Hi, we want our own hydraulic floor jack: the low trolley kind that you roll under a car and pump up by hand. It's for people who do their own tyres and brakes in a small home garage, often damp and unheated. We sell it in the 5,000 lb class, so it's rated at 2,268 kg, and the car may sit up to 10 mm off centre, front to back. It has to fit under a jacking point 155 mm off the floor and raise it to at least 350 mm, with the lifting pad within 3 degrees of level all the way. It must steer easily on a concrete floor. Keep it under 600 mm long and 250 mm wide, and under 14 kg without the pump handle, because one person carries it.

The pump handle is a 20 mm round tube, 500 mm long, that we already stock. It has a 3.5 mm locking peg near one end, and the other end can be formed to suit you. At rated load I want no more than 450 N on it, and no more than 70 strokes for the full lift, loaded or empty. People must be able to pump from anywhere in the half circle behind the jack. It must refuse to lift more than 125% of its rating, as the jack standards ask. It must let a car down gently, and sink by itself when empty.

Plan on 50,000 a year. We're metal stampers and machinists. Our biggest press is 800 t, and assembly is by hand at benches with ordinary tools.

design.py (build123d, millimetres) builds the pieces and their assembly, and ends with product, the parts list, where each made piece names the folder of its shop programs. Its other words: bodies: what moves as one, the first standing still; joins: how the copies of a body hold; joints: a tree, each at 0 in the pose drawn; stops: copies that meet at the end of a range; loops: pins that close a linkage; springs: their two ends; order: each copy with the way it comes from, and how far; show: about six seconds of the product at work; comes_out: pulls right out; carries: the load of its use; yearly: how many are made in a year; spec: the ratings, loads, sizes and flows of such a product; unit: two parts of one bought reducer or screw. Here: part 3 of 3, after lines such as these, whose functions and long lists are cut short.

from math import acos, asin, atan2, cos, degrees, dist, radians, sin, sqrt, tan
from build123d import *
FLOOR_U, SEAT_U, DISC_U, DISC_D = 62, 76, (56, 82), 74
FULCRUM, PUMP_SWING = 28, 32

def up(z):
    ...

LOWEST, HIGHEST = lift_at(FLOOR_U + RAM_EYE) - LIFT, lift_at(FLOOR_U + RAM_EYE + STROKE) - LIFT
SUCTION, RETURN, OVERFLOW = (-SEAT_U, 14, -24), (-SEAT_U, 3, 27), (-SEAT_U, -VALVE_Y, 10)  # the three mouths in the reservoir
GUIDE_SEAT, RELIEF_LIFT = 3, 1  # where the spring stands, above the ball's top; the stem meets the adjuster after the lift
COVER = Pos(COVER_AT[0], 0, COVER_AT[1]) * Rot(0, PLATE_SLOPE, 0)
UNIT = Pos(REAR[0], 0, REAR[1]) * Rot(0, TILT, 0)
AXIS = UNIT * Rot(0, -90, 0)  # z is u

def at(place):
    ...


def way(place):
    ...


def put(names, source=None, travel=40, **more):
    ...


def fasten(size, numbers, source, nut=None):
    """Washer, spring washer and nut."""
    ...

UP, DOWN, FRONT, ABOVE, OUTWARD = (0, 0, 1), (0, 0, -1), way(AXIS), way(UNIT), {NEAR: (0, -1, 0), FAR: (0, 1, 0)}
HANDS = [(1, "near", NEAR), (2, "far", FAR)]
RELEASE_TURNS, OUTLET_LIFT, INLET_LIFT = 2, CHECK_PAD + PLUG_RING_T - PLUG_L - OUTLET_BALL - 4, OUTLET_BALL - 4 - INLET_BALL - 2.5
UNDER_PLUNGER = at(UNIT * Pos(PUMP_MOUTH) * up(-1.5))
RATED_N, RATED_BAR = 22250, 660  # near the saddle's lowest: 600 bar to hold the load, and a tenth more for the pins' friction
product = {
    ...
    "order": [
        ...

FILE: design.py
        *[step for n, hand, side in HANDS for step in (
            put(f"Snap ring 12-{n}", OUTWARD[side]), put(f"Wheel bush-{n}", OUTWARD[side]), put(f"Front wheel-{n}", OUTWARD[side]),
            *fasten(12, (n, n + 2, n + 4), OUTWARD[side]), *fasten(8, (n,), OUTWARD[side]),
            put(f"Ball cage-{n}", DOWN),  # its grease keeps it in the ledge's track until the caster shuts it in
            put(f"@{hand} caster", DOWN, 70), *fasten(8, (n + 2,), UP, f"Lock nut-{n}"))],
        put("@cover", way(COVER)), *[put(f"Cover screw-{n}", OUTWARD[side]) for n, _, side in HANDS],

        put("Carry handle-1", UP, 60),  # its legs are sprung 15 apart on each side to pass over the nuts
    ],
    "show": [
        {"move": {"carry handle": 60}, "seconds": 0.4},
        *[{"move": move, "seconds": 0.45} for k in (1, 2, 3) for move in ({"pump": PUMP_SWING}, {"pump": 0, "lift": HIGHEST * k / 3})],
        {"move": {"swivel": -70}, "seconds": 0.6}, {"move": {"swivel": 0, "release": 360}, "seconds": 0.7},
        {"move": {"lift": LOWEST}, "seconds": 1.6}, {"move": {"release": 0}, "seconds": 0.4},
    ],
    "carries": [{"on": ["Saddle-1"], "newtons": RATED_N}],
    "spec": {
        "grams": 12800,
        "loads": [{"in": "Cylinder-1", "bar": RATED_BAR}, {"in": "Pump barrel-1", "bar": RATED_BAR}, {"on": "Carry handle-1", "newtons": 140, "way": [0, 0, 1]}],
        "flows": [
            {"of": "oil", "bar": 1, "in": at(UNIT * Pos(1, 0, 0) * Pos(SUCTION)), "out": UNDER_PLUNGER, "open": {"inlet valve": INLET_LIFT}, "shut": {"inlet valve": 0}, "bore": 1},
            {"of": "oil", "bar": RATED_BAR, "in": UNDER_PLUNGER, "out": at(AXIS * up(FLOOR_U + 5)), "open": {"outlet valve": 3}, "shut": {"outlet valve": 0}, "bore": 1},
            {"of": "oil", "bar": RATED_BAR, "in": at(AXIS * up(FLOOR_U + 5)), "out": at(UNIT * Pos(1, 0, 0) * Pos(RETURN)), "open": {"release": 360 * RELEASE_TURNS}, "shut": {"release": 0}, "bore": 0.3},
            {"of": "oil", "bar": RATED_BAR, "in": UNDER_PLUNGER, "out": at(UNIT * Pos(1, 0, 0) * Pos(OVERFLOW)), "open": {"overload valve": RELIEF_LIFT}, "shut": {"overload valve": 0}, "bore": 0.3},
        ],
    },
}
